Subject: Log grapples for our timber cranes, 200 a year

Dear design office,

Our state forest enterprise is preparing a tender for hydraulic log grapples with rotators, to hang from the cranes of our timber trucks. We expect to call off 200 a year. Bids are scored on price and on how well our depots can maintain the grapple with hand tools. We aim for about €8,000 each.

The grapple must carry 4,000 kg, enclose 0.40 m² of logs and open to at least 1,650 mm between its tips. It must also hold a single 150 mm log. The tips should press with at least 14 kN each from fully open until they meet, and the full closing stroke should take no more than 3.5 s. A burst hose must not release the load.

It has to turn without end, with 1,850 Nm at 250 bar, and reach 20 turns a minute on 25 l/min. For the grip, the crane gives 200 bar and 60 l/min. All four crane hoses end in G1/2 fittings.

The crane tip takes an eye 62 mm wide on an M30 bolt, and the grapple must swing freely there in both directions. The rotator should also fit our older grapples, which have six M16 bolts on a 140 mm circle.

To work between the stakes of a truck, the body may measure at most 600 mm along the log. From the crane bolt to the lowest point, in any jaw position, we allow 2,000 mm. Everything below the bolt may weigh at most 430 kg. Work goes on outdoors all year, down to -20 °C, in mud and bark.

The likely maker is a steel fabricator with a machine shop. Its grinder does only round and flat work, and it has no forging press.

Regards,
Procurement, Forest Operations

**Design reasoning**

**What the grapple has to survive**

The rated load is 4,000 × 9.81 = 39.2 kN. Three cases are worse than a straight lift. Logs may be gripped 0.5 m off their middle, so that the grapple hangs tilted. One jaw may meet a log while the other is free, so that all the cylinder's work goes into one jaw. And the cylinder may run to its end under full pressure.

**One cylinder for two jaws**

With a cylinder for each jaw, 14 kN at a tip 0.885 m from its pivot asks 12.4 kNm. On a 100 mm arm that is 124 kN, or an 89 mm bore at 200 bar. Two such cylinders would need two holding valves and more hoses.

One cylinder floating between the jaws pushes both. Two links cross from the upper pin of the wide jaw to low pins on the narrow one and tie their movements together. Fully open, the cylinder extends 0.229 m for each radian of the wide jaw, while the tips travel 2.25 m between them. So 14 kN needs 137 kN, a 94 mm bore. I take 100 mm, which pushes 157 kN and gives 157 × 0.229 / 2.25 = 16 kN.

The stroke is 363 mm. Filling it takes 2.85 litres, or 2.9 s at 60 l/min.

If only the wide jaw meets a log, each link carries up to 142 kN in compression. Its 25 × 48 mm waist sees 118 MPa, and as a pinned strut 731 mm long it would buckle at about 240 kN.

**Four short pivots in a double-walled frame**

Two long pivot pins would be simplest, but the closing cylinder sweeps across the pivot line: its axis ends up only 25 mm above it, and the barrel's radius is 57.5 mm. So each jaw has two short 60 mm pins, one on each side, with the jaw's hub between two frame walls. With one jaw alone on a log, linkage and log together put about 236 kN on a pin. The outer wall takes about half, which is some 200 MPa of bearing pressure in its 10 mm plate.

The pivots stand 720 mm apart and the tips 598 and 562 mm further out, which gives an opening of 1,880 mm. The narrow jaw is 396 mm wide and passes inside the wide one with 10 mm on each side, 7 mm after the side play of both. Over the pin heads the frame measures 520 mm.

**Plate where the price is decided**

At 200 a year and €8,000, cast jaws would need large patterns and much cleaning. Frame and jaws are mostly laser-cut plate with a few simple bends, welded in jigs; pivot seats are bored after welding, so distortion doesn't reach them.

S355 serves for the outer frame walls and outer levers. Tines, blades, inner levers, cross tubes, inner frame walls and hood top are 450 HB wear steel, which keeps the weight down and resists bark and stones. Each cross tube measures 114.3 × 12.5 mm. If one jaw takes all the work and one tine all its torque, 37.7 kNm gives 205 MPa of torsion. Wear steel needs preheat; that is its price.

**Turning 1,850 Nm without gears**

A small motor with a gear would put 26 kN on the teeth at a 70 mm radius, and every swinging log would hammer them. A vane motor round the load-carrying shaft has no teeth and adds little height.

The rotor's radius is 52 mm, the bore has two 62 mm lobes and 52.2 mm lands, and the ring is 74 mm high. That displaces 2π × 74 × (62² - 52.2²) = 0.52 litre a turn and gives 2,070 Nm at 250 bar before friction.

The bore isn't round, so this maker can't grind it after hardening. The ring is therefore cut from 450 HB plate, hard-milled and polished, and not quenched again. Eight hardened vanes run in it, each on two springs. Ten M12 bolts at about 68 kN clamp the housings with 680 kN; oil filling the whole O-ring circle would push with 382 kN.

The load hangs on an axial needle bearing rated at 255 kN static. Two bronze bushes 120 mm apart take the tilt. With the load 0.5 m off its middle and about 1.38 m below the crane bolt, the grapple hangs 20° askew. The side force of 13.4 kN acts at the bolt, 469 mm from the far bush, so the near one carries 13.4 × 469 / 120 = 52 kN, or 40 MPa.

**Hanging the grapple on the shaft**

A threaded flange would put the whole load on one thread of the shaft. Instead, two like halves close round a hexagon waist above a head left on the shaft. The hexagon turns the frame and the head carries it. The halves are cast in 42CrMo4: one sand pattern serves both, where a forging would need a bought die. Six M16 on the 140 mm circle fit the older grapples.

Above the rotator, a cast link has two eyes at right angles for free swing. The crane's M30 bolt clamps a hardened liner 62 mm long, and the link swings on that.

**Oil to the jaws, and the burst hose**

The upper end of the shaft is a swivel with two oil galleries, so the grip's lines turn without end. Two drillings lead down to outlets that open through windows in the flange. From there, compact DN12 hoses loop into the hood with enough length for a 90 mm radius while the cylinder floats.

A bought pilot-operated holding valve sits on the barrel, joined to both ends by steel pipes. No hose lies between valve and cylinder. Opening at 60 l/min returns 100 l/min from the base, which sets the valve's size at 120 l/min. The 9 mm oil ways, kept small so that the lines lie close to the barrel, then run at 26 m/s. That is too fast to leave: pressure loss and heating must be worked out before release, and the ways widened to suit.

**Assembly and the depot**

The jaws are laid in a fixture and joined by cylinder and links. The rotator is closed on the bench and bolted to the frame, which is then lowered over the jaws. Main pins and belly plate follow, then guard, swing link and hoses.

In service, four screws release the belly plate. With the jaws closed, both cylinder pins stand outside the frame and the valve is open from above, so the cylinder can be changed in place. Every pivot of jaws, links and swing link has grease.

**Check against the brief**

- **4,000 kg:** missed as drawn; to be proof-tested once the shaft's foot is thicker. Closed jaws ask an estimated 76 kN of the cylinder's 157. The hood top, the edges of the swing bushes (22 MPa on average), and bending and weld fatigue in frame and jaws are still to be calculated. The shaft's foot beside its outlets is estimated at 850 MPa with an off-centre load, and its steel yields at roughly 900 MPa, which is far too close for the piece that everything hangs on. Before release, and before any grapple lifts a load, the foot must become thicker, by a strength calculation still to be made, and the journal, bearings, seals and flange grow with it. So do rotor, vanes and ring, because the vane slots end only 1.5 mm outside the journal. The model still has the thin foot and the parts sized to it, and its vanes have round 3.5 mm vents, without the slots and stronger springs needed for the cold.
- **0.40 m²:** not shown. The area inside the jaws as the tips meet must be measured in the model before release, and the tines bowed further out if it falls short.
- **Opening:** met, 1,880 mm against 1,650.
- **Single 150 mm log:** to be tested. Two ribs under the belly plate meet the log, and the closed jaws should hold down to about 130 mm.
- **Tip force:** to be tested. Before friction it is 16 kN open and 18 kN as the tips meet; pins and seals may take about a tenth, which leaves little over 14 kN when open. Past the meeting point it falls to about 4.5 kN at full closure, the price of the simple linkage.
- **Closing time:** met, 2.9 s of 3.5.
- **Burst hose:** met by the valve's position.
- **Endless turning, 1,850 Nm:** endless turning is met. About 100 Nm of friction should leave 1,970 Nm, to be tested.
- **20 turns a minute:** to be tested. With an estimated 14 l/min of leakage, it takes 24 l/min as drawn. The larger rotor must keep to 0.52 litre a turn and will probably leak more, which may take it past 25 l/min; its flow is still to be worked out.
- **G1/2 fittings:** met at all four ports. Two carry elbows with coupling nipples, which come off for hoses with plain G1/2 ends.
- **Crane eye, free swing:** met. The liner is 62 mm long with a 30.2 mm bore; the link turns freely on it, and 111° each way on the fork pin.
- **140 mm circle:** met for the bolts. The shaft's head stands 10 mm below the flange, so an older grapple also needs a hole in its seat, 64 mm as drawn and wider for the thicker foot; to be checked.
- **Width:** met, 520 mm of 600.
- **Depth:** met, 1,780 mm of 2,000 at the lowest swing of the wide tip.
- **Mass:** the budget is 355 kg; frame and jaws, with 25 kg of cross tubes among them, may bring it near 390 kg. Both are below 430 kg, with about 40 kg left for the thicker foot and what grows with it, and the first one will be weighed.
- **-20 °C:** missed at full speed. Below about 5 °C the vane springs may not follow in ISO VG 46 oil, so the rotator must be turned slowly until warm. Before release, the vanes need slots along the nose as vents to their roots, since wider holes would cut into the lips, and stronger springs, both to be sized for oil at -20 °C and tried in the cold; the ring may then wear faster. Steels and castings also need grades that stay tough at -20 °C, not yet named.
- **Mud and bark:** not shown. Rod and shaft have wipers, but the pivots have only grease and no seals; their wear must be tried in mud, and seals added if it is too fast.
- **Hand-tool service:** the layout provides for changing the cylinder; to be tried at a depot. Its gland is tightened to 850 Nm, and a spanner for that is still to be designed.
- **€8,000:** not costed; parts and hours must be priced before the bid. Plate construction, the common flange pattern and the single cylinder serve it.

design.py (build123d, millimetres) builds the pieces and their assembly, and ends with product, the parts list, where each made piece names the folder of its shop programs. Its other words: bodies: what moves as one, the first standing still; joins: how the copies of a body hold; joints: a tree, each at 0 in the pose drawn; holds_by: the pair that keeps a setting, or hand, or load; stops: copies that meet at the end of a range; loops: pins that close a linkage; followers: pushed along until they touch; springs: their two ends; cables: drawn only; order: each copy with the way it comes from, and how far; show: about six seconds of the product at work; stands: false if it is held, hung or bolted down; mounted: what a wall, door or bench holds; hosted: borne by the machine named in part_of; part_of: the larger machine; carries: the load of its use; yearly: how many are made in a year; spec: the ratings, loads, sizes and flows of such a product; drives: what moves each axis; tools: tool points with their payload. Part 1 of 3:

FILE: design.py
"""Hydraulic log grapple, 0.40 m2, 4,000 kg, with vane rotator and swing link."""
import math

from build123d import *


# ---------------------------------------------------------------- axes
PIVOT_X, PIVOT_Z = 360, 652           # the two jaw pivots
SEAT_Z = 960                          # rotator flange on the hood
FORK_Z, LINK_LENGTH = 354, 232        # fork pin above the seat; crane pin above the fork pin
HEAD_TURN = -10                       # the rotator's head against the frame
SWING = 111                           # until the link meets the housing

# ---------------------------------------------------------------- standard faces
G12, G12_PITCH, G12_CORE = 20.955, 1.814, 19    # port thread G1/2, ISO 228
NIPPLE_D, NIPPLE_PITCH = 8, 1                   # grease nipple DIN 71412, M8 x 1
NUT_THREAD, NUT_PITCH, NUT_D, NUT_H = 50, 1.5, 70, 14    # self-locking slotted nut GUK 50 x 1.5
JOURNAL, THRUST_D, NEEDLE_D, RACE_T = 65, 90, 3, 5.25    # axial needle cage AXK 6590 on bearing washer LS 6590
COARSE = {8: 1.25, 10: 1.5, 12: 1.75, 16: 2, 24: 3}
PLAY, PRESS, LEAD_IN = 0.1, 0.07, 0.8    # off a pin that runs; on a bush that is pressed in; chamfer of a bore
WELD_GAP, K_FACTOR = 0.2, 0.43

# ---------------------------------------------------------------- frame (heights from the pivots)
SIDE_T, OUTER_Y, INNER_Y, SIDE_RADIUS = 10, 248, 170, 15    # outer faces of the two walls
OUTER_EDGE = [(158, -139, 60), (312, -168, 40), (440, 2, 62), (338, 114, 25)]
SHOULDER_X, SHOULDER_TOP_X, SHOULDER_V, SHOULDER_ANGLE = 221, 187, 135, 68    # its slanted ends run square through the bend
INNER_EDGE = [(252, -136, 15), (262, -66, 30), (396, -66, 45), (434, 8, 58), (333, 114, 25)]    # clear of the cross tubes
HOOD_X, HOOD_TOP_X, HOOD_V, HOOD_LEAN, HOOD_SLOPE, HOOD_RADIUS = 222, 115, 137, 21, 58, 20
TOP_T, TOP_RADIUS, FLAP_DROP, WINDOW_TOP, WINDOW_FOOT = 10, 20, 87, 70, 112
WINDOW_DROP = 35
SEAT_RING_D, SEAT_RING_T, SEAT_HOLE_D = 180, 12, 64    # the hole centres the head of the rotator's shaft
FLANGE_CIRCLE, FLANGE_BOLTS, FLANGE_BOLT, FLANGE_CLEAR = 140, 6, 16, 17.5
BOSS_D, BOSS_T = 90, 8
TIE_LENGTH, TIE_T = 260, 20
BELLY_X, BELLY_T, BELLY_V, BELLY_SCREW_X = 150, 8, -136, 90
LIP_WIDTH, LIP_LENGTH, LIP_ANGLE, LIP_RADIUS = 236, 55, 25, 24
RIB_SIZE, RIB_LENGTH, RIB_Y = 14, 260, 100    # the closed jaws press a 130 mm log against two ribs
BELLY_SCREW_Y = (OUTER_Y - SIDE_T + INNER_Y) / 2
HEAD_R, HEAD_TIP_R, HEAD_REACH, HEAD_T, KEEPER_WIDTH = 44, 16, 54, 12, 14

# ---------------------------------------------------------------- jaws (u outward and v up from the pivot)
TINE_T, WIDE_Y, NARROW_Y = 15, 208, 183    # inner faces of the tines
TINE_ROOT = [(-22, 81, 60), (-69, 0, 80), (-36, -152, 26)]
WIDE_TINE = [(125, 131, 30), *TINE_ROOT, (18, -149, 80), (229, -47, 320), (602, -288, 450), (599, -594, 6), (620, -602, 6), (674, -353, 550), (477, 37, 395)]
NARROW_TINE = [(112, 140, 40), *TINE_ROOT, (50, -156, 80), (236, -59, 185), (522, -266, 500), (554, -596, 4), (569, -599, 4), (622, -307, 600), (372, 39, 480)]
BLADE_T, BLADE_LEG, BLADE_TOP, BLADE_HORN, BLADE_BEND, BLADE_RADIUS = 15, 98, 200, 310, 10, 45
BLADE_CORNER, BLADE_RISE, BLADE_LAND, BLADE_BEVEL, BLADE_HOLE = 39, 55, 2, 25, 22
WIDE_TIP, WIDE_LEAN, NARROW_TIP, NARROW_LEAN = 598, 11, 562, 7
TUBE_AT, TUBE_D, TUBE_RIM = (133, 40), 114.3, 72
TUBE_WALL = 12.5
HUB_D, HUB_LENGTH = 100, 60
LEVER_T, LEVER_Y, EAR_T, EAR_Y, EYE_R = 20, 60, 15, 125, 48
LEVER_CROWN, LEVER_CHIN = (0, 132, 28), (113, 10, 52)
TAIL_U, TAIL_FOOT, TAIL_ROOT, TAIL_END, TAIL_RADIUS, WIDE_TAIL, NARROW_TAIL = 245, -58, 12, -14, 30, 55, 38
GUSSET_T, GUSSET = 8, [(326, -4, 4), (326, -50, 4), (398, -52, 5)]


def polar(radius, angle):
    return radius * math.cos(math.radians(angle)), radius * math.sin(math.radians(angle))


BARREL_EYE, ROD_EYE, LINK_EYE = polar(105, 135), polar(120, 126), polar(100, -45)    # lever arms
BARREL_AT = Vector(-PIVOT_X - BARREL_EYE[0], 0, PIVOT_Z + BARREL_EYE[1])
ROD_AT, LINK_AT = (Vector(PIVOT_X + u, 0, PIVOT_Z + v) for u, v in (ROD_EYE, LINK_EYE))
SYNC_LENGTH, CLOSED_LENGTH = (LINK_AT - BARREL_AT).length, (ROD_AT - BARREL_AT).length

# ---------------------------------------------------------------- pins, bushes and links
MAIN_PIN, MAIN_BUSH_D, LINK_PIN, LINK_BUSH_D, SWING_PIN, SWING_BUSH_D = 60, 70, 50, 58, 35, 41
MAIN_BUSH_LENGTH, MAIN_FLANGE = 28, (84, 2.5)    # two to a hub, with grease between them; their flanges leave the jaw 3 mm of side play
MAIN_GRIP = OUTER_Y - INNER_Y + SIDE_T + BOSS_T + 0.5
MAIN_SPIGOT, FLAG_SPIGOT, SPIGOT_H = 40, 30, 5
FLAG_T, FLAG_R, FLAG_TIP_R, FLAG_REACH, FLAG_SCREW = 10, 32, 19, 56, 10
BARREL_FLAG, ROD_FLAG = 55, 0         # the way each flag points
SET_SCREW, SET_SCREW_LENGTH, SET_SCREW_DIP, PIN_STUB = 10, 30, 7, 10    # a set screw dips into each link pin
SYNC_T, SYNC_WAIST, SYNC_END, SYNC_EYE_D, SYNC_EYE_LENGTH = 25, 48, 62, 80, 43
SYNC_Y = (LEVER_Y + LEVER_T + EAR_Y) / 2
SWING_BUSH_LENGTH, CRANE_BOLT, LINER_D, CRANE_BUSH_D = 25, 30, 45, 51
BARREL_PIN_LENGTH, ROD_PIN_LENGTH, LINK_PIN_LENGTH = 2 * (EAR_Y + EAR_T), 2 * (LEVER_Y + LEVER_T), EAR_Y + EAR_T - LEVER_Y

# ---------------------------------------------------------------- cylinder (along its axis from the barrel's eye)
BORE, BARREL_D, ROD_D, STROKE = 100, 115, 63, 363
CYLINDER_EYE_D, CYLINDER_EYE_LENGTH, EYE_FLAT = 90, 118, 34
BASE_T, BASE_STOP, PISTON_LENGTH, GLAND_NOSE, GLAND_IN, GLAND_LENGTH = 18, 35, 44, 12, 46, 57
BASE_BEVEL = 6.5                      # the ring seam goes through the barrel's whole wall, and the base's spigot backs it
BARREL_X, PISTON_X = EYE_FLAT + BASE_T, EYE_FLAT + BASE_STOP
GLAND_X = PISTON_X + PISTON_LENGTH + STROKE
BARREL_LENGTH = GLAND_X + GLAND_IN - BARREL_X
ROD_LENGTH = CLOSED_LENGTH - EYE_FLAT - PISTON_X - 1
GLAND_THREAD, PISTON_THREAD, FINE_PITCH, PISTON_SEAT = 105, 48, 2, 50
PISTON_GROOVES = [(3, 13, 97), (18.5, 25.5, 86), (31, 41, 97)]                  # from, to, diameter: guide, seal, guide
GLAND_GROOVES = [(3, 18, 66), (22, 30, 73), (35, 43, 73), (48, 54, 71)]         # guide, two rod seals, wiper
GLAND_RING, ROD_RING = (15.6, 21, 95.2), (33, 37, 45.2)                         # O-ring grooves
BACK_UP_T = 1.4                       # a back-up ring shares the gland's groove, on the dry side of the O-ring and within the honed bore
PAD_TOP, PAD_WIDTH, PAD_X, PAD_LENGTH, OIL_WAY, OIL_WAY_Z = 88, 60, 130, 84, 9, 76
BASE_PORT, ROD_PORT = PISTON_X - 3, GLAND_X + 6
BLOCK_D, BLOCK_SPIGOT, BLOCK_SPIGOT_H = 26, 14, 3
PIPE_D, PIPE_WALL, SOCKET, SOCKET_GAP = 14, 2, 7, 1                             # each pipe end is welded into a socket, short of its floor
VALVE_WIDTH, VALVE_H, INLET_Y, INLET_Z = 86, 36, 26, 15
VALVE_PORTS = (PAD_X + 28, PAD_X + 60)
VALVE_SCREWS = [(PAD_X + x, y) for x in (27, 72) for y in (-21, 21)]

# ---------------------------------------------------------------- rotator (heights from the seat)
DRUM_D, TIE_CIRCLE, TIE_BOLTS, TIE_BOLT, TIE_CLEAR = 186, 164, 10, 12, 13
DRUM_Z, BOLT_SEAT_Z, LOBE_Z, RING_Z, RING_H, RING_D, COLLAR_H = 76, 90, 108, 148, 58, 148, 24
COVER_Z = RING_Z + RING_H
TIE_ANGLES = [90 + k * 360 / TIE_BOLTS for k in range(TIE_BOLTS)]
RECESS_D, RECESS_DEPTH, RIM_GAP, FINE_PLAY = 146, 8, 0.3, 0.04    # both housings take a spigot of the ring, which centres them and is kept round by them; its face bears on both sides of the O-ring
MOTOR_Z, MOTOR_H = (RING_Z - RECESS_DEPTH, COVER_Z + RECESS_DEPTH), RING_H + 2 * RECESS_DEPTH
FLANGE_T, FLANGE_LOBE_R, FLANGE_HUB_D, FLANGE_HUB_H, OUTLET_Z, OUTLET_FACE = 28, 16, 92, 70, 45, 28
FLANGE_SPLIT, CLAMP_X, CLAMP_SCREW, CLAMP_EAR = 1, 41, 12, (53, 27)
FLANGE_BOSS = (28, 60, 20)            # round each outlet's window, where the clamp's pull passes over it: half width, reach, corner
CLAMP_SCREWS = [(20, 40, 60), (56, 25, 45)]    # height, seat from the split, length
FOOT_D, HEX_AF, HEX_FILLET, SHAFT_END = 63, 50, 1.5, -10    # the flange grips a hexagon waist between the foot and its solid head
ROTOR_R, CAM_R, CAM_DWELL, SIDE_GAP, LAND_GAP = 52, 62, 25, 0.03, 0.2    # two lobes: 0.52 litre a turn
VANES, VANE_T, VANE_LENGTH, VANE_BLADE, VANE_TAIL, SLOT_FLOOR, POCKET_FLOOR = 8, 8, 24, 16, 32, 34, 26
SLOT_FILLET = 2                       # at the root of slots and pockets; the vanes stay above it
LIP_Y, LIP_R, NOSE_GROOVE, VENT_D, VENT_PITCH = 2.5, 3, (4, 1.5), 3.5, 30
SPRING_D, SPRING_WIRE, SPRING_FREE, SPRING_COILS, SPRING_OFFSET = 4.5, 0.5, 51, 34, 11
SPRING_HOLE, SPRING_DEPTH, SPRING_FLOOR = 5, 18, 22.5    # each spring is seated in the vane and in the rotor
SIDE_RING_D, SIDE_RING_T, SHIM_T = 94, 4, 0.75
ROTOR_BUSH_D, ROTOR_BUSH_LENGTH, MOTOR_GALLERY = 75, 20, (5, 96)    # a gallery behind each bush joins opposite chambers: width, diameter
SHAFT_TOP, SHAFT_WAY, SHAFT_WAY_Y, SWIVEL_WAY = 289, 12.5, 11, 9
SHAFT_HRC = 34                        # the shaft's core, quenched and tempered between rough and finish turning, for the foot with its outlets
SWIVEL_SEALS, SEAL_GROOVE, GALLERIES, GALLERY = (252, 268, 284), (5, 73), (260, 276), (6, 83)    # heights; width, diameter
NECK_GROOVES = [(80, 86, 73), (92, 100, 75)]    # wiper, pressure seal
KIDNEY_R, KIDNEY_WIDTH, KIDNEY_DEPTH, KIDNEY_SPAN = 57, 10, 6, (27, 60)
FACE_GROOVE, DOWEL_R, DOWEL, DOWEL_LENGTH = (131.5, 139.5, 2.3), 60, 8, 20    # diameters and depth of the O-ring's groove
PORT_FACE, MOTOR_PORT, MOTOR_PORT_Z, GRIP_PORT, GRIP_PORT_Z = 81, 35, 248, 12, 260
FORK_FLOOR, FORK_GAP, FORK_R, FORK_BASE, FORK_FACE = 296, 81, 50, 63, 65
GUARD_R, GUARD_WING, GUARD_BAR, GUARD_H, GUARD_SCREW_X, LUG_H = 164, 126, 34, 24, 80, 22
LINK_EYE_R, LINK_EYE_WIDTH, CRANE_EYE_R, CRANE_EYE_WIDTH, SHANK = 48, 80, 45, 60, (54, 64)
FORK_WASHER_D, FORK_WASHER_T, FORK_THREAD = 60, 14, 24
STOCK, DRAFT = 3, 1.5                 # on the castings
HOSE_D, ELBOW_R = 21, 22

BOTTOM, TOP = (Align.CENTER, Align.CENTER, Align.MIN), (Align.CENTER, Align.CENTER, Align.MAX)


# ================================================================ sketching aids
def joined(spans):
    """A face from arcs (start, middle, end) and corners, with straight lines between them."""
    edges = []
    for this, following in zip(spans, spans[1:] + spans[:1]):
        if len(this) == 3:
            edges.append(Edge.make_three_point_arc(*this))
        if (following[0] - this[-1]).length > 1e-6:
            edges.append(Edge.make_line(this[-1], following[0]))
    face = Face(Wire(edges))
    return face if face.normal_at().Z > 0 else -face


def outline(corners):
    """A face from corners (x, y) or (x, y, fillet radius)."""
    points, spans = [Vector(*c[:2]) for c in corners], []
    for k, (point, corner) in enumerate(zip(points, corners)):
        radius = corner[2] if len(corner) > 2 else 0
        back, ahead = (points[k - 1] - point).normalized(), (points[(k + 1) % len(points)] - point).normalized()
        half = math.radians(back.get_angle(ahead)) / 2
        reach, crown = radius / math.tan(half), radius / math.sin(half) - radius
        spans.append((point + back * reach, point + (back + ahead).normalized() * crown, point + ahead * reach) if radius else (point,))
    return joined(spans)


def belt(circles):
    """A face wrapped anticlockwise round circles (x, y, radius); a negative radius is a hollow, 0 a corner."""
    normals, spans = [], []
    for (x0, y0, r0), (x1, y1, r1) in zip(circles, circles[1:] + circles[:1]):
        normals.append(math.atan2(y1 - y0, x1 - x0) - math.acos((r0 - r1) / math.hypot(x1 - x0, y1 - y0)))
    for k, (x, y, r) in enumerate(circles):
        wrap = (normals[k] - normals[k - 1]) % math.tau - (math.tau if r < 0 else 0)
        spans.append(tuple(Vector(x + r * math.cos(normals[k - 1] + wrap * f), y + r * math.sin(normals[k - 1] + wrap * f)) for f in ((0, 0.5, 1) if r else (0,))))
    return joined(spans)


def both_sides(half):
    """Corners of the +x half, followed by their mirror images."""
    return [*half, *((-c[0], *c[1:]) for c in reversed(half))]


def disc(d, at=(0, 0)):
    return Pos(*at) * Face(Wire.make_circle(d / 2))


def pierced(face, *holes):
    return face.cut(*holes).faces()[0]


def section(profile):
    """A profile (radius, height) stood up for a revolve about Z."""
    return Plane.XZ * outline(profile)


def sleeve(bore, d, length, edge=1.0, start=0.0):
    """The profile of a ring with all four edges chamfered."""
    a, b, end = bore / 2, d / 2, start + length
    return [(a + edge, start), (b - edge, start), (b, start + edge), (b, end - edge), (b - edge, end), (a + edge, end), (a, end - edge), (a, start + edge)]


def band(start, end, d0, d1):
    """The section of a plain ring or groove."""
    return section([(d0 / 2, start), (d1 / 2, start), (d1 / 2, end), (d0 / 2, end)])


def hole(at, along, d, depth, tap=None, tap_depth=0, pitch=None):
    return {"at": tuple(Vector(at)), "along": tuple(Vector(along).normalized()), "d": d, "depth": depth, **({"tap": tap, "tap_depth": tap_depth, "pitch": pitch or COARSE[tap]} if tap else {})}


def drilled(holes):
    """What the drills and taps of a hole table take away."""
    tools = []
    for h in holes:
        r, thread, length = h["d"] / 2, h.get("tap", 0) / 2, h.get("tap_depth", 0)
        mouth = [(0, 0), (thread, 0), (thread, length), (r, length)] if thread else [(0, 0), (r, 0)]
        profile = [*mouth, (r, h["depth"]), (0, h["depth"] + 0.6 * r)]
        tools.append(Plane(h["at"], z_dir=h["along"]) * Solid.revolve(section(profile), 360, Axis.Z))
    return tools


def spot(at, outward, d, height=12):
    """The room above a spot face."""
    return Solid.make_cylinder(d / 2, height, Plane(at, z_dir=outward))


def lead_in(at, inward, d):
    """The chamfer at the mouth of a bore."""
    return Solid.make_cone(d / 2 + LEAD_IN, d / 2 - LEAD_IN, 2 * LEAD_IN, Plane(at, z_dir=inward))


def allowance(angle, radius, t):
    return math.radians(angle) * (radius + K_FACTOR * t)


def folded(flat, t, bends):
    """Plate bent up from its flat; a bend is (way to the flange, where it starts, angle, inside radius)."""
    plate = Solid.extrude(flat, (0, 0, t))
    for way, start, angle, radius in bends:
        way, zone = Vector(way), allowance(angle, radius, t)
        axis = Axis(way * start + Vector(0, 0, t + radius), way.cross(Vector(0, 0, 1)))
        flange = plate.split(Plane(way * (start + zone), z_dir=way), Keep.TOP).translate(-way * zone)
        knee = Solid.revolve(flange.faces().sort_by(Axis((0, 0, 0), way))[0], angle, axis)
        plate = plate.split(Plane(way * start, z_dir=way), Keep.BOTTOM).fuse(knee, flange.rotate(axis, angle), tol=1e-4)
    return plate


def sin(angle):
    return math.sin(math.radians(angle))


def cos(angle):
    return math.cos(math.radians(angle))


def tan(angle):
    return math.tan(math.radians(angle))


# ================================================================ frame
PIVOTS = [(-PIVOT_X, 0), (PIVOT_X, 0)]
KNEE, HOOD_KNEE = SIDE_RADIUS + SIDE_T, HOOD_RADIUS + SIDE_T
SHOULDER_BEND = [((0, 1), SHOULDER_V, SHOULDER_ANGLE, SIDE_RADIUS)]
HOOD_BEND = [((0, 1), HOOD_V, HOOD_LEAN, HOOD_RADIUS)]
HOOD_WALL = (SEAT_Z - PIVOT_Z - HOOD_V - HOOD_KNEE * sin(HOOD_LEAN)) / cos(HOOD_LEAN)


def hood_y(v):
    """The outer face of the leaning hood wall at a height."""
    return INNER_Y - HOOD_KNEE * (1 - cos(HOOD_LEAN)) - (v - HOOD_V - HOOD_KNEE * sin(HOOD_LEAN)) * tan(HOOD_LEAN)


def outer_side_flat():
    heel_y, heel_v = OUTER_Y - KNEE + SIDE_RADIUS * cos(SHOULDER_ANGLE), SHOULDER_V + SIDE_RADIUS * sin(SHOULDER_ANGLE)
    shoulder = (heel_y - hood_y(heel_v) - 0.1) / (sin(SHOULDER_ANGLE) - cos(SHOULDER_ANGLE) * tan(HOOD_LEAN))
    bent = SHOULDER_V + allowance(SHOULDER_ANGLE, SIDE_RADIUS, SIDE_T)
    half = [*OUTER_EDGE, (SHOULDER_X, SHOULDER_V - 1), (SHOULDER_X, bent + 1), (SHOULDER_TOP_X, bent + shoulder)]
    return pierced(outline(both_sides(half)), *(disc(MAIN_PIN, p) for p in PIVOTS))


def make_outer_side():
    with BuildPart() as side:
        add(folded(outer_side_flat(), SIDE_T, SHOULDER_BEND))
        add([lead_in((*p, 0), (0, 0, 1), MAIN_PIN) for p in PIVOTS], mode=Mode.SUBTRACT)
    return side.part


def inner_side_flat():
    bent = HOOD_V + allowance(HOOD_LEAN, HOOD_RADIUS, SIDE_T)
    half = [*INNER_EDGE, (HOOD_X - 5, HOOD_V - 1), (HOOD_X - 5, bent + 1), (HOOD_TOP_X, bent + HOOD_WALL, TOP_RADIUS + TOP_T)]
    return pierced(outline(both_sides(half)), *(disc(MAIN_PIN, p) for p in PIVOTS))


def make_inner_side():
    with BuildPart() as side:
        add(folded(inner_side_flat(), SIDE_T, HOOD_BEND))
        add([lead_in((*p, 0), (0, 0, 1), MAIN_PIN) for p in PIVOTS], mode=Mode.SUBTRACT)
    return side.part


TOP_FLAT = HOOD_TOP_X - (TOP_RADIUS + TOP_T) * tan(HOOD_SLOPE / 2)
TOP_BENDS = [((way, 0), TOP_FLAT, HOOD_SLOPE, TOP_RADIUS) for way in (1, -1)]
FLANGE_ANGLES = [(k + 0.5) * 360 / FLANGE_BOLTS for k in range(FLANGE_BOLTS)]
FLANGE_HOLES = [polar(FLANGE_CIRCLE / 2, a) for a in FLANGE_ANGLES]


def seat_holes():
    return [disc(SEAT_HOLE_D), *(disc(FLANGE_CLEAR, p) for p in FLANGE_HOLES)]


def hood_top_flat():
    """Seat and both end flaps, face down; each flap is an arch over the hoses."""
    knee_drop = (TOP_RADIUS + TOP_T) * (1 - cos(HOOD_SLOPE))
    along = lambda drop: TOP_FLAT + allowance(HOOD_SLOPE, TOP_RADIUS, TOP_T) + (drop - knee_drop) / sin(HOOD_SLOPE)
    across = lambda drop: hood_y(SEAT_Z - PIVOT_Z - drop) - SIDE_T / cos(HOOD_LEAN) + 0.25
    quarter = [(along(knee_drop) + 0.5, across(0)), (along(knee_drop + 5), across(knee_drop + 5)), (along(FLAP_DROP), across(FLAP_DROP)), (along(FLAP_DROP), WINDOW_FOOT), (along(WINDOW_DROP), WINDOW_TOP, 30)]
    half = [*((x, -y, *r) for x, y, *r in quarter), *reversed(quarter)]
    return pierced(outline(both_sides(half)), *seat_holes())


def make_hood_top():
    with BuildPart() as top:
        add(folded(hood_top_flat(), TOP_T, TOP_BENDS))
    return top.part


def make_seat_ring():
    with BuildPart() as ring:
        extrude(pierced(disc(SEAT_RING_D), *seat_holes()), SEAT_RING_T)
    return ring.part


def make_frame_boss():
    with BuildPart() as boss:
        extrude(pierced(disc(BOSS_D), disc(MAIN_PIN)), BOSS_T)
    return boss.part


TIE_HOLES = [(-BELLY_SCREW_X, 0), (BELLY_SCREW_X, 0)]


def make_side_tie():
    with BuildPart() as tie:
        with BuildSketch():
            Rectangle(TIE_LENGTH, OUTER_Y - SIDE_T - INNER_Y)
            with Locations(*TIE_HOLES):
                Circle(12 / 2, mode=Mode.SUBTRACT)
        extrude(amount=TIE_T)
    return tie.part


BELLY_BENDS = [((way, 0), BELLY_X + 1, LIP_ANGLE, LIP_RADIUS) for way in (1, -1)]
BELLY_HOLES = [(x, y) for x, _ in TIE_HOLES for y in (-BELLY_SCREW_Y, BELLY_SCREW_Y)]


def belly_plate_flat():
    edge, lip = OUTER_Y - SIDE_T - 1, LIP_WIDTH / 2
    quarter = [(BELLY_X, edge, 10), (BELLY_X, lip), (BELLY_X + LIP_LENGTH, lip, 15)]
    return outline(both_sides([*((x, -y, *r) for x, y, *r in quarter), *reversed(quarter)]))


def make_belly_plate():
    """Logs roll up against it, and it shields the rod. Screwed on, so that the cylinder can be reached"""
    with BuildPart() as belly:
        add(folded(belly_plate_flat(), BELLY_T, BELLY_BENDS))
        with Locations(*(Plane((x, y, 0), z_dir=(0, 0, -1)) for x, y in BELLY_HOLES)):
            CounterSinkHole(13.5 / 2, 27 / 2, counter_sink_angle=90)
    return belly.part


def make_belly_rib():    # square bar with mitred ends
    with BuildPart() as rib:
        side = outline(both_sides([(RIB_LENGTH / 2 - RIB_SIZE, -RIB_SIZE), (RIB_LENGTH / 2, 0)]))
        extrude(Plane.XZ * side, RIB_SIZE / 2, both=True)
    return rib.part


def teardrop(grow=0.0):
    return belt([(0, 0, HEAD_R + grow), (HEAD_REACH, 0, HEAD_TIP_R + grow)])


def make_pin_keeper():
    """A horseshoe round the point of the pin's head, which keeps the pin from turning."""
    with BuildPart() as keeper:
        extrude(pierced(teardrop(KEEPER_WIDTH + 0.5), teardrop(0.5)), HEAD_T)
        split(bisect_by=Plane.YZ.offset(HEAD_R / 2), keep=Keep.TOP)
    return keeper.part


# ================================================================ jaws
def make_wide_tine():
    with BuildPart() as tine:
        extrude(pierced(outline(WIDE_TINE), disc(HUB_D + WELD_GAP)), TINE_T)
    return tine.part


def make_narrow_tine():
    with BuildPart() as tine:
        extrude(pierced(outline(NARROW_TINE), disc(HUB_D + WELD_GAP)), TINE_T)
    return tine.part


BLADE_BENDS = [((0, 1), BLADE_LEG, BLADE_BEND, BLADE_RADIUS)]


def blade_flat(half_width):
    return outline(both_sides([(half_width - BLADE_CORNER, 0, 12), (half_width, BLADE_RISE), (half_width, BLADE_HORN), (half_width - 12, BLADE_HORN), (half_width - 46, BLADE_TOP, 20)]))


def narrow_blade_flat():
    return pierced(blade_flat(NARROW_Y), *(disc(BLADE_HOLE, (side * (NARROW_Y - 47), 44)) for side in (-1, 1)))


def blade(flat):
    with BuildPart() as plate:
        add(folded(flat, BLADE_T, BLADE_BENDS))
        bevel = outline([(0, BLADE_LAND), ((BLADE_T - BLADE_LAND) / tan(BLADE_BEVEL), BLADE_T), (0, BLADE_T)])
        extrude(Plane.YZ * bevel, WIDE_Y, both=True, mode=Mode.SUBTRACT)
    return plate.part


def make_wide_blade():
    return blade(blade_flat(WIDE_Y))


def make_narrow_blade():
    return blade(narrow_blade_flat())


TUBE_VENT = [hole((0, -TUBE_D / 2, 0), (0, 1, 0), 6, TUBE_WALL + 2)]


def cross_tube(half_length):
    with BuildPart() as tube:
        extrude(pierced(disc(TUBE_D), disc(TUBE_D - 2 * TUBE_WALL)), half_length, both=True)
        add(drilled(TUBE_VENT), mode=Mode.SUBTRACT)
    return tube.part


def make_wide_tube():
    return cross_tube(WIDE_Y)


def make_narrow_tube():
    return cross_tube(NARROW_Y)


HUB = sleeve(MAIN_BUSH_D, HUB_D, HUB_LENGTH)


def make_hub():
    with BuildPart() as hub:
        revolve(section(HUB), Axis.Z)
    return hub.part


def flag_hole(eye, angle):
    return tuple(a + b for a, b in zip(eye, polar(FLAG_REACH, angle)))


BARREL_SCREW, ROD_SCREW = flag_hole(BARREL_EYE, BARREL_FLAG), flag_hole(ROD_EYE, ROD_FLAG)
LEVER_THREAD = [hole((LINK_EYE[0], LINK_EYE[1] - EYE_R, LEVER_T / 2), (0, 1, 0), 8.5, EYE_R - LINK_PIN / 2 + 8, SET_SCREW, EYE_R - LINK_PIN / 2 + 4)]


def lever(circles, eyes, screws=()):
    return pierced(belt(circles), disc(TUBE_D + WELD_GAP, TUBE_AT), *(disc(LINK_PIN, p) for p in eyes), *(disc(FLAG_SCREW, p) for p in screws))


def make_wide_lever():
    with BuildPart() as plate:
        extrude(lever([(*BARREL_EYE, EYE_R), (*TUBE_AT, TUBE_RIM), LEVER_CROWN], [BARREL_EYE]), LEVER_T)
    return plate.part


def narrow_lever_flat():
    circles = [(*ROD_EYE, CYLINDER_EYE_D / 2), (-25, -25, -40), (*LINK_EYE, EYE_R), (*TUBE_AT, TUBE_RIM), (15, 195, -80)]
    return lever(circles, [ROD_EYE, LINK_EYE], [ROD_SCREW])


def make_narrow_lever():
    with BuildPart() as plate:
        extrude(narrow_lever_flat(), LEVER_T)
        add(drilled(LEVER_THREAD), mode=Mode.SUBTRACT)
    return plate.part


WIDE_TAIL_BEND, NARROW_TAIL_BEND = ([((1, 0), TAIL_U, angle, TAIL_RADIUS)] for angle in (WIDE_TAIL, NARROW_TAIL))


def tail(tine_y, angle):
    """The corners of the tail that is bent out from an outer lever to brace the tine."""
    bent = TAIL_U + allowance(angle, TAIL_RADIUS, EAR_T)
    end = bent + (tine_y - EAR_Y - EAR_T - TAIL_RADIUS * (1 - cos(angle))) / sin(angle)
    return [(TAIL_U - 1, TAIL_FOOT, 0), (end, TAIL_FOOT, 0), (end, TAIL_END, 0), (bent + 1, TAIL_ROOT, 0), (TAIL_U - 1, TAIL_ROOT, 0)]


def wide_ear_flat():
    return lever([(*BARREL_EYE, EYE_R), (0, 0, -EYE_R), LEVER_CHIN, *tail(WIDE_Y, WIDE_TAIL), (*TUBE_AT, TUBE_RIM), LEVER_CROWN], [BARREL_EYE], [BARREL_SCREW])


def narrow_ear_flat():
    return lever([(0, 0, -EYE_R), (*LINK_EYE, EYE_R), *tail(NARROW_Y, NARROW_TAIL), (*TUBE_AT, TUBE_RIM)], [LINK_EYE])


def ear(flat, bend, mirrored=False):
    with BuildPart() as plate:
        add(folded(flat, EAR_T, bend))
        if mirrored:
            mirror(about=Plane.XY, mode=Mode.REPLACE)
    return plate.part


def make_wide_ear_left():
    return ear(wide_ear_flat(), WIDE_TAIL_BEND)


def make_wide_ear_right():
    return ear(wide_ear_flat(), WIDE_TAIL_BEND, mirrored=True)


def make_narrow_ear_left():
    return ear(narrow_ear_flat(), NARROW_TAIL_BEND)


def make_narrow_ear_right():
    return ear(narrow_ear_flat(), NARROW_TAIL_BEND, mirrored=True)


def make_gusset():
    with BuildPart() as gusset:
        extrude(outline(GUSSET), GUSSET_T)
    return gusset.part


# ================================================================ links, pins and bushes
def make_sync_bar():
    with BuildPart() as bar:
        half = [(SYNC_LENGTH / 2, -SYNC_END / 2), (SYNC_LENGTH / 2 - 50, -SYNC_END / 2, 100), (SYNC_LENGTH / 2 - 130, -SYNC_WAIST / 2, 200)]
        extrude(outline(both_sides([*reversed(half), *((x, -y, *r) for x, y, *r in half)])), SYNC_T)
        with Locations((-SYNC_LENGTH / 2, 0), (SYNC_LENGTH / 2, 0)):
            Hole(SYNC_EYE_D / 2)
    return bar.part


def nipple_hole(at, along, depth):
    return hole(at, along, NIPPLE_D - NIPPLE_PITCH, depth, NIPPLE_D, min(depth - 2, 10), NIPPLE_PITCH)


SYNC_EYE = sleeve(LINK_BUSH_D, SYNC_EYE_D, SYNC_EYE_LENGTH, start=-SYNC_EYE_LENGTH / 2)
SYNC_NIPPLE = [nipple_hole((SYNC_EYE_D / 2, 0, 0), (-1, 0, 0), 14)]


def make_sync_eye():
    with BuildPart() as eye:
        revolve(section(SYNC_EYE), Axis.Z)
        add(drilled(SYNC_NIPPLE), mode=Mode.SUBTRACT)
    return eye.part


# A bush is turned as much too wide inside as outside: its bore closes to size when it is pressed in.
MAIN_BUSH, LINK_BUSH, SWING_BUSH, CRANE_BUSH, ROTOR_BUSH = ((pin + PRESS, d + PRESS, length) for pin, d, length in (
    (MAIN_PIN, MAIN_BUSH_D, MAIN_BUSH_LENGTH), (LINK_PIN, LINK_BUSH_D, SYNC_EYE_LENGTH), (SWING_PIN, SWING_BUSH_D, SWING_BUSH_LENGTH),
    (LINER_D, CRANE_BUSH_D, SWING_BUSH_LENGTH), (JOURNAL, ROTOR_BUSH_D, ROTOR_BUSH_LENGTH)))
BUSH_EDGE = 0.7
MAIN_BUSH_OUTSIDE = [(MAIN_BUSH[1] / 2 - BUSH_EDGE, -MAIN_BUSH_LENGTH), (MAIN_BUSH[1] / 2, BUSH_EDGE - MAIN_BUSH_LENGTH), (MAIN_BUSH[1] / 2, 0), (MAIN_FLANGE[0] / 2, 0), (MAIN_FLANGE[0] / 2, MAIN_FLANGE[1])]
BUSH_HOLE = [hole((LINK_BUSH_D / 2 + 1, 0, SYNC_EYE_LENGTH / 2), (-1, 0, 0), 5, 7)]


def grease_groove(bore, d, length):
    return length / 2 - 3, length / 2 + 3, bore + 2


def bush(bore, d, length, holes=()):
    with BuildPart() as ring:
        revolve(section(sleeve(bore, d, length, BUSH_EDGE)), Axis.Z)
        start, end, groove = grease_groove(bore, d, length)
        revolve(band(start, end, bore - 1, groove), Axis.Z, mode=Mode.SUBTRACT)
        if holes:
            add(drilled(holes), mode=Mode.SUBTRACT)
    return ring.part


def make_main_bush():
    """Its flange is the jaw's thrust washer."""
    with BuildPart() as ring:
        r, top = MAIN_BUSH[0] / 2, MAIN_FLANGE[1]
        revolve(section([*MAIN_BUSH_OUTSIDE, (r + BUSH_EDGE, top), (r, top - BUSH_EDGE), (r, BUSH_EDGE - MAIN_BUSH_LENGTH), (r + BUSH_EDGE, -MAIN_BUSH_LENGTH)]), Axis.Z)
    return ring.part


def make_link_bush():
    return bush(*LINK_BUSH, BUSH_HOLE)


def make_swing_bush():
    return bush(*SWING_BUSH)


def make_crane_bush():
    return bush(*CRANE_BUSH)


def make_rotor_bush():
    """It runs in the motor's oil, and needs no groove."""
    with BuildPart() as ring:
        revolve(section(sleeve(*ROTOR_BUSH, BUSH_EDGE)), Axis.Z)
    return ring.part


def stud(d, pitch, shoulder, end):
    """The profile of a threaded end that rises from a shoulder."""
    return [(d / 2, shoulder), (d / 2, end - pitch), (d / 2 - pitch, end)]


def relief(d, pitch, shoulder):
    """The undercut at its root: from, to, diameter."""
    return shoulder, shoulder + 2 * pitch, d - 1.5 * pitch


MAIN_R = (MAIN_PIN - PLAY) / 2
MAIN_PIN_PROFILE = [(0, -SPIGOT_H), ((MAIN_SPIGOT - WELD_GAP) / 2, -SPIGOT_H), ((MAIN_SPIGOT - WELD_GAP) / 2, 0), (MAIN_R, 0), (MAIN_R, MAIN_GRIP - 1), (MAIN_R - 1, MAIN_GRIP),
                    *stud(NUT_THREAD, NUT_PITCH, MAIN_GRIP, MAIN_GRIP + NUT_H + 2), (0, MAIN_GRIP + NUT_H + 2)]
MAIN_RELIEF = relief(NUT_THREAD, NUT_PITCH, MAIN_GRIP)
NIPPLE_WELL, NIPPLE_WELL_Z = 20, 3    # the nipple stands below the face of the head
GREASE_Z = OUTER_Y - BELLY_SCREW_Y
MAIN_GREASEWAYS = [hole((MAIN_R, 0, GREASE_Z), (-1, 0, 0), 5, MAIN_R), nipple_hole((0, 0, NIPPLE_WELL_Z), (0, 0, 1), GREASE_Z)]


def make_main_pin():
    with BuildPart() as pin:
        revolve(section(MAIN_PIN_PROFILE), Axis.Z)
        revolve(band(*MAIN_RELIEF, NUT_THREAD + 1), Axis.Z, mode=Mode.SUBTRACT)
        add([spot((0, 0, NIPPLE_WELL_Z), (0, 0, -1), NIPPLE_WELL), *drilled(MAIN_GREASEWAYS)], mode=Mode.SUBTRACT)
    return pin.part


def make_pin_head():
    with BuildPart() as head:
        extrude(pierced(teardrop(), disc(MAIN_SPIGOT)), HEAD_T)
    return head.part


def lever_pin_profile(length):
    r, spigot = (LINK_PIN - PLAY) / 2, (FLAG_SPIGOT - WELD_GAP) / 2
    return [(0, -SPIGOT_H), (spigot, -SPIGOT_H), (spigot, 0), (r, 0), (r, length), (r - 1.5, length + 3), (0, length + 3)]


def lever_pin(length):
    with BuildPart() as pin:
        revolve(section(lever_pin_profile(length)), Axis.Z)
    return pin.part


def make_barrel_pin():
    return lever_pin(BARREL_PIN_LENGTH)


def make_rod_pin():
    return lever_pin(ROD_PIN_LENGTH)


LINK_PIN_R = (LINK_PIN - PLAY) / 2
LINK_PIN_PROFILE = [(0, -PIN_STUB), (LINK_PIN_R - 1, -PIN_STUB), (LINK_PIN_R, 1 - PIN_STUB), *lever_pin_profile(LINK_PIN_LENGTH)[-3:]]
PIN_DIMPLE = [hole((LINK_PIN_R, 0, LEVER_T / 2), (-1, 0, 0), SET_SCREW + 0.5, SET_SCREW_DIP - 0.5)]


def make_link_pin():
    """It goes in from between the levers, held by its stub; the set screw seats in the dimple."""
    with BuildPart() as pin:
        revolve(section(LINK_PIN_PROFILE), Axis.Z)
        add(drilled(PIN_DIMPLE), mode=Mode.SUBTRACT)
    return pin.part


def pin_flag_flat():
    return pierced(belt([(0, 0, FLAG_R), (FLAG_REACH, 0, FLAG_TIP_R)]), disc(FLAG_SPIGOT))


def make_pin_flag():
    with BuildPart() as flag:
        extrude(pin_flag_flat(), FLAG_T)
        with Locations(Plane((FLAG_REACH, 0, 0), z_dir=(0, 0, -1))):
            CounterSinkHole(11 / 2, 22.5 / 2, counter_sink_angle=90)
    return flag.part


# ================================================================ cylinder (each round piece along its own Z)
CYLINDER_EYE = sleeve(LINK_BUSH_D, CYLINDER_EYE_D, CYLINDER_EYE_LENGTH, start=-CYLINDER_EYE_LENGTH / 2)
CYLINDER_NIPPLE = [nipple_hole((CYLINDER_EYE_D / 2, 0, 0), (-1, 0, 0), 19)]


def make_cylinder_eye():
    with BuildPart() as eye:
        revolve(section(CYLINDER_EYE), Axis.Z)
        split(bisect_by=Plane.YZ.offset(-EYE_FLAT), keep=Keep.TOP)
        add(drilled(CYLINDER_NIPPLE), mode=Mode.SUBTRACT)
    return eye.part


BASE_PROFILE = [(0, 0), (BARREL_D / 2 - 3, 0), (BARREL_D / 2, 3), (BARREL_D / 2, BASE_T - BASE_BEVEL), (BARREL_D / 2 - BASE_BEVEL, BASE_T), (BORE / 2 - 0.15, BASE_T), (BORE / 2 - 0.15, BASE_T + 4),
                (BORE / 2 - 1.15, BASE_T + 5), (35, BASE_T + 5), (35, BASE_STOP - 1), (34, BASE_STOP), (0, BASE_STOP)]


def make_cylinder_base():
    with BuildPart() as base:
        revolve(section(BASE_PROFILE), Axis.Z)
    return base.part


MOUTH = BARREL_LENGTH - 21
BARREL_RELIEF = (MOUTH, MOUTH + 4, GLAND_THREAD + 0.5)
BARREL_PORTS = [hole((0, BARREL_D / 2, x - BARREL_X), (0, -1, 0), d, depth) for x in (BASE_PORT, ROD_PORT) for d, depth in ((OIL_WAY, 10), (BLOCK_SPIGOT + WELD_GAP, BLOCK_SPIGOT_H))]


def make_barrel():
    with BuildPart() as barrel:
        inside = [(GLAND_THREAD / 2, BARREL_LENGTH), (GLAND_THREAD / 2, MOUTH), (BORE / 2 + 1, MOUTH), (BORE / 2, MOUTH - 3), (BORE / 2, 0)]
        revolve(section([(BARREL_D / 2, 0), (BARREL_D / 2, BARREL_LENGTH), *inside]), Axis.Z)
        revolve(band(*BARREL_RELIEF[:2], BORE, BARREL_RELIEF[2]), Axis.Z, mode=Mode.SUBTRACT)
        add(drilled(BARREL_PORTS), mode=Mode.SUBTRACT)
    return barrel.part


GLAND_THREAD_Z = GLAND_IN - 19
GLAND_OUTSIDE = [(41, 0), (42, 1), (42, GLAND_NOSE), (BORE / 2 - 1.05, GLAND_NOSE), (BORE / 2 - 0.05, GLAND_NOSE + 2), (BORE / 2 - 0.05, GLAND_THREAD_Z), (GLAND_THREAD / 2 - 2, GLAND_THREAD_Z),
                 (GLAND_THREAD / 2, GLAND_THREAD_Z + 2), (GLAND_THREAD / 2, GLAND_IN), (BARREL_D / 2, GLAND_IN), (BARREL_D / 2, GLAND_LENGTH - 2), (BARREL_D / 2 - 2, GLAND_LENGTH)]
GLAND_BORE, GLAND_RELIEF = ROD_D + 0.4, (GLAND_IN - 4, GLAND_IN, GLAND_THREAD - 3)
GLAND_SPANNER = [hole((*polar(46, a), GLAND_LENGTH), (0, 0, -1), 8, 8) for a in (45, 135, 225, 315)]


def make_gland():
    with BuildPart() as gland:
        revolve(section([*GLAND_OUTSIDE, (GLAND_BORE / 2, GLAND_LENGTH), (GLAND_BORE / 2, 1), (GLAND_BORE / 2 + 1, 0)]), Axis.Z)
        for start, end, d in GLAND_GROOVES:
            revolve(band(start, end, ROD_D, d), Axis.Z, mode=Mode.SUBTRACT)
        revolve(band(*GLAND_RING, BORE), Axis.Z, mode=Mode.SUBTRACT)
        revolve(band(*GLAND_RELIEF, GLAND_THREAD + 1), Axis.Z, mode=Mode.SUBTRACT)
        add(drilled(GLAND_SPANNER), mode=Mode.SUBTRACT)
    return gland.part


PISTON_D, PISTON_THREAD_LENGTH = BORE - 0.6, 26
PISTON_OUTSIDE = [(PISTON_D / 2 - 1, 0), (PISTON_D / 2, 1), (PISTON_D / 2, PISTON_LENGTH - 1), (PISTON_D / 2 - 1, PISTON_LENGTH)]
PISTON_SPANNER = [hole((*polar(36, a), 0), (0, 0, 1), 8, 8) for a in (0, 180)]


def make_piston():
    with BuildPart() as piston:
        inside = [(PISTON_SEAT / 2 + 1, PISTON_LENGTH), (PISTON_SEAT / 2, PISTON_LENGTH - 2), (PISTON_SEAT / 2, PISTON_THREAD_LENGTH), (PISTON_THREAD / 2, PISTON_THREAD_LENGTH), (PISTON_THREAD / 2, 0)]
        revolve(section([*PISTON_OUTSIDE, *inside]), Axis.Z)
        for groove in PISTON_GROOVES:
            revolve(band(*groove, BORE), Axis.Z, mode=Mode.SUBTRACT)
        add(drilled(PISTON_SPANNER), mode=Mode.SUBTRACT)
    return piston.part


ROD_SEAT_Z, ROD_SHOULDER = PISTON_THREAD_LENGTH + 4, PISTON_LENGTH - 1
ROD_RELIEF = (ROD_SEAT_Z - 4, ROD_SEAT_Z, PISTON_THREAD - 3)
ROD_PROFILE = [(0, 0), (PISTON_THREAD / 2 - 2, 0), (PISTON_THREAD / 2, 2), (PISTON_THREAD / 2, ROD_SEAT_Z), (PISTON_SEAT / 2 - 0.03, ROD_SEAT_Z), (PISTON_SEAT / 2 - 0.03, ROD_SHOULDER),
               (ROD_D / 2 - 1.5, ROD_SHOULDER), (ROD_D / 2, ROD_SHOULDER + 4), (ROD_D / 2, ROD_LENGTH - 6), (ROD_D / 2 - 6, ROD_LENGTH), (0, ROD_LENGTH)]


def make_piston_rod():
    with BuildPart() as rod:
        revolve(section(ROD_PROFILE), Axis.Z)
        for groove in (ROD_RELIEF, ROD_RING):
            revolve(band(*groove, PISTON_SEAT + 1), Axis.Z, mode=Mode.SUBTRACT)
    return rod.part


SADDLE_Z = math.floor(math.sqrt((BARREL_D / 2) ** 2 - (PAD_WIDTH / 2 - 4) ** 2))
PAD_END = PAD_X + PAD_LENGTH
PAD_HOLES = [*(hole((x, 0, OIL_WAY_Z), (port_x - x, 0, 0), d, depth) for x, port_x in zip((PAD_X, PAD_END), VALVE_PORTS) for d, depth in ((OIL_WAY, abs(port_x - x) + 2), (PIPE_D + WELD_GAP, SOCKET))),
             *(hole((x, 0, PAD_TOP), (0, 0, -1), OIL_WAY, PAD_TOP - OIL_WAY_Z) for x in VALVE_PORTS)]
PAD_THREADS = [hole((x, y, PAD_TOP), (0, 0, -1), 6.8, 14.5, 8, 12) for x, y in VALVE_SCREWS]


def make_valve_pad():
    """The manifold under the holding valve. Its saddle is dry: short seams at its corners hold it on the barrel, which runs along X."""
    with BuildPart() as block:
        with Locations((PAD_X + PAD_LENGTH / 2, 0, SADDLE_Z)):
            Box(PAD_LENGTH, PAD_WIDTH, PAD_TOP - SADDLE_Z, align=BOTTOM)
        with Locations(Plane.YZ.offset(PAD_X)):
            Cylinder(BARREL_D / 2, PAD_LENGTH, align=BOTTOM, mode=Mode.SUBTRACT)
        add(drilled(PAD_HOLES + PAD_THREADS), mode=Mode.SUBTRACT)
    return block.part


BLOCK_FOOT = BARREL_D / 2 - BLOCK_SPIGOT_H
BLOCK_PROFILE = [(0, BLOCK_FOOT), (BLOCK_SPIGOT / 2, BLOCK_FOOT), (BLOCK_SPIGOT / 2, BARREL_D / 2), (BLOCK_D / 2, BARREL_D / 2), (BLOCK_D / 2, PAD_TOP - 1.5), (BLOCK_D / 2 - 1.5, PAD_TOP), (0, PAD_TOP)]
BLOCK_HOLES = [hole((0, 0, BLOCK_FOOT), (0, 0, 1), OIL_WAY, OIL_WAY_Z + OIL_WAY / 2 - BLOCK_FOOT), hole((BLOCK_D / 2, 0, OIL_WAY_Z), (-1, 0, 0), PIPE_D + WELD_GAP, SOCKET)]


def make_port_block():
    """A round boss, spigoted into a port of the barrel and welded all round."""
    with BuildPart() as block:
        revolve(section(BLOCK_PROFILE), Axis.Z)
        add(drilled(BLOCK_HOLES), mode=Mode.SUBTRACT)
    return block.part


PIPE_IN = SOCKET - SOCKET_GAP
BASE_PIPE_X, FEED_PIPE_X = BASE_PORT + BLOCK_D / 2 - PIPE_IN, PAD_END - PIPE_IN
BASE_PIPE_LENGTH, FEED_PIPE_LENGTH = PAD_X + PIPE_IN - BASE_PIPE_X, ROD_PORT - BLOCK_D / 2 + PIPE_IN - FEED_PIPE_X


def oil_pipe(length):
    with BuildPart() as pipe:
        extrude(pierced(disc(PIPE_D), disc(PIPE_D - 2 * PIPE_WALL)), length)
    return pipe.part


def make_base_pipe():
    return oil_pipe(BASE_PIPE_LENGTH)

def make_feed_pipe():
    return oil_pipe(FEED_PIPE_LENGTH)


# ================================================================ rotator
def drafted(shape, start, end, shrink):
    """A casting's wall: the outline shape(inset) lofted from one height to another."""
    return Solid.make_loft([(Pos(0, 0, z) * shape(inset)).outer_wire() for z, inset in ((start, 0), (end, shrink))], ruled=True)


def lobed(angles, circle, lobe, hollow, hollow_r):
    """Round lobes on a circle, with a hollow between each two."""
    half = 180 / len(angles)
    return lambda inset: belt([c for a in angles for c in ((*polar(circle, a), lobe - inset), (*polar(hollow, a + half), -hollow_r - inset))])


def cored(d, start, end):
    """The section of a cast hole that widens from the parting."""
    return section([(0, start), (d / 2, start), (d / 2 + (end - start) * tan(DRAFT), end), (0, end)])


FLANGE_CORE, FLANGE_WINDOW, HEX_RELIEF, HEX_CHAMFER, CLAMP_SPOT = HEX_AF - 2 * STOCK, 28, (27.5, 6), HEX_FILLET + 0.1, 20
CLAMP_SEATS = [(CLAMP_X, seat, z) for z, seat, _ in CLAMP_SCREWS]
CLAMP_HOLES = [h for z, seat, _ in CLAMP_SCREWS for h in (hole((CLAMP_X, FLANGE_SPLIT / 2, z), (0, 1, 0), TIE_CLEAR, seat + 1), hole((-CLAMP_X, FLANGE_SPLIT / 2, z), (0, 1, 0), 10.2, 35, CLAMP_SCREW, 31))]
FLANGE_THREADS = [hole((x, y, 0), (0, 0, 1), 14, FLANGE_T + 10, FLANGE_BOLT, FLANGE_T + 4) for x, y in FLANGE_HOLES if y > 0]
HEX_RELIEFS = [hole((*polar(HEX_RELIEF[0], a), 0), (0, 0, 1), HEX_RELIEF[1], FLANGE_T + 1) for a in (60, 120)]


def hexagon(af, z=0.0):
    return Pos(0, 0, z) * outline([polar(af / 2 / cos(30), 60 * k) for k in range(6)])


def flange_casting():
    with BuildPart() as casting:
        hub, top = FLANGE_HUB_D / 2, FLANGE_HUB_H + STOCK
        add(drafted(lobed(FLANGE_ANGLES, FLANGE_CIRCLE / 2, FLANGE_LOBE_R, 80, 21), -STOCK, FLANGE_T, (FLANGE_T + STOCK) * tan(DRAFT)))
        revolve(section([(0, FLANGE_T - 1), (hub + 7, FLANGE_T - 1), (hub + 7, FLANGE_T), (hub + 1, FLANGE_T, 4), (hub, top), (0, top)]), Axis.Z)
        ears = lambda inset: outline(both_sides([(CLAMP_EAR[0] + 1 - inset, side * (CLAMP_EAR[1] + 1 - inset), 4) for side in (-1, 1)]))
        boss = lambda inset: outline(both_sides([(FLANGE_BOSS[0] - inset, side * (FLANGE_BOSS[1] - inset), FLANGE_BOSS[2]) for side in (-1, 1)]))
        add([drafted(plan, FLANGE_T - 1, top, 1) for plan in (ears, boss)])
        step, upper = FLANGE_T + STOCK, FOOT_D / 2 - STOCK
        revolve(section([(0, -STOCK), (FLANGE_CORE / 2 - 1, -STOCK), (FLANGE_CORE / 2, step), (upper - 1, step), (upper, top), (0, top)]), Axis.Z, mode=Mode.SUBTRACT)
        split(bisect_by=Plane((0, FLANGE_SPLIT / 2 - STOCK, top), z_dir=(0, cos(1.2), -sin(1.2))), keep=Keep.TOP)
    return casting.part


def make_flange():
    """One of two like halves, which four screws draw on to the shaft. Six M16 on a 140 mm circle tie both to the hood."""
    with BuildPart() as flange:
        add(flange_casting())
        split(bisect_by=Plane.XY, keep=Keep.TOP)
        split(bisect_by=Plane.XY.offset(FLANGE_HUB_H), keep=Keep.BOTTOM)
        split(bisect_by=Plane((0, FLANGE_SPLIT / 2, 0), z_dir=(0, 1, 0)), keep=Keep.TOP)
        steps = ((HEX_CHAMFER, 0), (0, HEX_CHAMFER), (0, FLANGE_T - HEX_CHAMFER), (HEX_CHAMFER, FLANGE_T))
        loft([hexagon(HEX_AF + 2 * grow, z) for grow, z in steps], ruled=True, mode=Mode.SUBTRACT)
        add([spot((0, 0, FLANGE_T), (0, 0, 1), FOOT_D, FLANGE_HUB_H), spot((0, 0, OUTLET_Z), (0, 1, 0), FLANGE_WINDOW, FLANGE_CIRCLE)], mode=Mode.SUBTRACT)
        add([spot(seat, (0, 1, 0), CLAMP_SPOT, FLANGE_CIRCLE) for seat in CLAMP_SEATS] + drilled(CLAMP_HOLES + FLANGE_THREADS + HEX_RELIEFS), mode=Mode.SUBTRACT)
    return flange.part


def port(at, along):
    return hole(at, along, G12_CORE, 18, G12, 15, G12_PITCH)


ROTOR_Z = (MOTOR_Z[0] + SIDE_GAP, MOTOR_Z[1] - SIDE_GAP)
FOOT_R, JOURNAL_R, RING_SEAT_R, ROOT_R = FOOT_D / 2, (JOURNAL - FINE_PLAY) / 2, (JOURNAL + FINE_PLAY) / 2, 0.8
# The foot, with its flats and ports, passes clear inside the lips of the neck's seals; a long cone then opens them.
SHAFT_FOOT = [(FOOT_R - 1.5, SHAFT_END), (FOOT_R, SHAFT_END + 2.5), (FOOT_R, FLANGE_HUB_H + 0.5)]
SHAFT_NECK = [(JOURNAL_R, DRUM_Z), (JOURNAL_R, ROTOR_Z[0] - SIDE_RING_T - 1), (RING_SEAT_R, ROTOR_Z[0] - SIDE_RING_T), (RING_SEAT_R, ROTOR_Z[0], ROOT_R), (ROTOR_R, ROTOR_Z[0])]
SHAFT_SWIVEL = [(ROTOR_R, ROTOR_Z[1]), (RING_SEAT_R, ROTOR_Z[1], ROOT_R), (RING_SEAT_R, ROTOR_Z[1] + SIDE_RING_T), (JOURNAL_R, ROTOR_Z[1] + SIDE_RING_T + 1), (JOURNAL_R, SHAFT_TOP - 2.5), (JOURNAL_R - 1, SHAFT_TOP)]
VANE_Z, WAIST = RING_Z + RING_H / 2, FLANGE_T + PLAY
VANE_ANGLES = [HEAD_TURN + 90 + (k + 0.5) * 360 / VANES for k in range(VANES)]
HEX_ANGLES = [90 + 60 * k for k in range(6)]
SLOT_WIDTH, POCKET_LENGTH, PLUG = VANE_T + 0.06, VANE_TAIL + VANE_T + 4, 14    # the pocket's round ends lie clear of the fillets of the vane's tail
OUTLETS = [port((0, side * OUTLET_FACE, OUTLET_Z), (0, -side, 0)) for side in (-1, 1)]
SHAFT_WAYS = [hole((0, side * SHAFT_WAY_Y, z), (0, 0, way), SHAFT_WAY, (SHAFT_TOP - SHAFT_END + 1) / 2, PLUG, 12.5, 1.5) for z, way in ((SHAFT_END, 1), (SHAFT_TOP, -1)) for side in (-1, 1)]
INLET_DIP = 15    # the inlets slant down, under the plugs
SHAFT_INLETS = [hole((0, side * (JOURNAL_R + 2), z + 2 * tan(INLET_DIP)), (0, -side * cos(INLET_DIP), -sin(INLET_DIP)), SWIVEL_WAY, JOURNAL_R + 2 - SHAFT_WAY_Y) for side, z in zip((-1, 1), GALLERIES)]


def vane_slot():
    """The room for one vane, along Z from the shaft's axis: the slot and the pocket for the tail, both with round roots."""
    with BuildPart() as room:
        for floor, length in ((SLOT_FLOOR, MOTOR_H + 2 * SLOT_WIDTH), (POCKET_FLOOR, POCKET_LENGTH)):
            with BuildSketch(Plane.XY.offset(floor)):
                SlotOverall(length, SLOT_WIDTH)
            extrude(amount=ROTOR_R)
            fillet(room.faces().sort_by(Axis.Z)[0].edges(), SLOT_FILLET)
    return room.part


def make_rotator_shaft():
    slot = vane_slot()
    with BuildPart() as shaft:
        revolve(section([(0, SHAFT_END), *SHAFT_FOOT, *SHAFT_NECK, *SHAFT_SWIVEL, (0, SHAFT_TOP)]), Axis.Z)
        flat = section([(HEX_AF / 2, 0, HEX_FILLET), (FOOT_D, 0), (FOOT_D, WAIST), (HEX_AF / 2, WAIST, HEX_FILLET)])
        for angle in HEX_ANGLES:
            extrude(Rot(0, 0, angle) * flat, FOOT_R, both=True, mode=Mode.SUBTRACT)
        for angle in VANE_ANGLES:
            face = Plane((0, 0, VANE_Z), x_dir=(0, 0, 1), z_dir=(*polar(1, angle), 0))
            add(face * slot, mode=Mode.SUBTRACT)
            with BuildSketch(face.offset(SPRING_FLOOR)):
                with Locations((-SPRING_OFFSET, 0), (SPRING_OFFSET, 0)):
                    Circle(SPRING_HOLE / 2)
            extrude(amount=ROTOR_R, mode=Mode.SUBTRACT)
        add([spot(h["at"], -Vector(h["along"]), FLANGE_WINDOW) for h in OUTLETS] + drilled(OUTLETS + SHAFT_WAYS + SHAFT_INLETS), mode=Mode.SUBTRACT)
    return shaft.part


SIDE_RING_CHAMFER = ROOT_R + 0.2


def make_side_ring():
    """Pressed against each face of the rotor: it shuts the ends of the vane slots, and the needles run on its back"""
    with BuildPart() as ring:
        a, b = JOURNAL / 2, SIDE_RING_D / 2
        revolve(section([(a + SIDE_RING_CHAMFER, 0), (b, 0), (b, SIDE_RING_T), (a, SIDE_RING_T), (a, SIDE_RING_CHAMFER)]), Axis.Z)
    return ring.part


VANE_H, TAIL_FILLET = MOTOR_H - 2 * SIDE_GAP - 0.03, 3
LIP_SLOPE = math.degrees(math.asin((VANE_T / 2 - LIP_Y) / LIP_R))
VENTS = [(0, 0, k * VENT_PITCH) for k in (-1, 0, 1)]
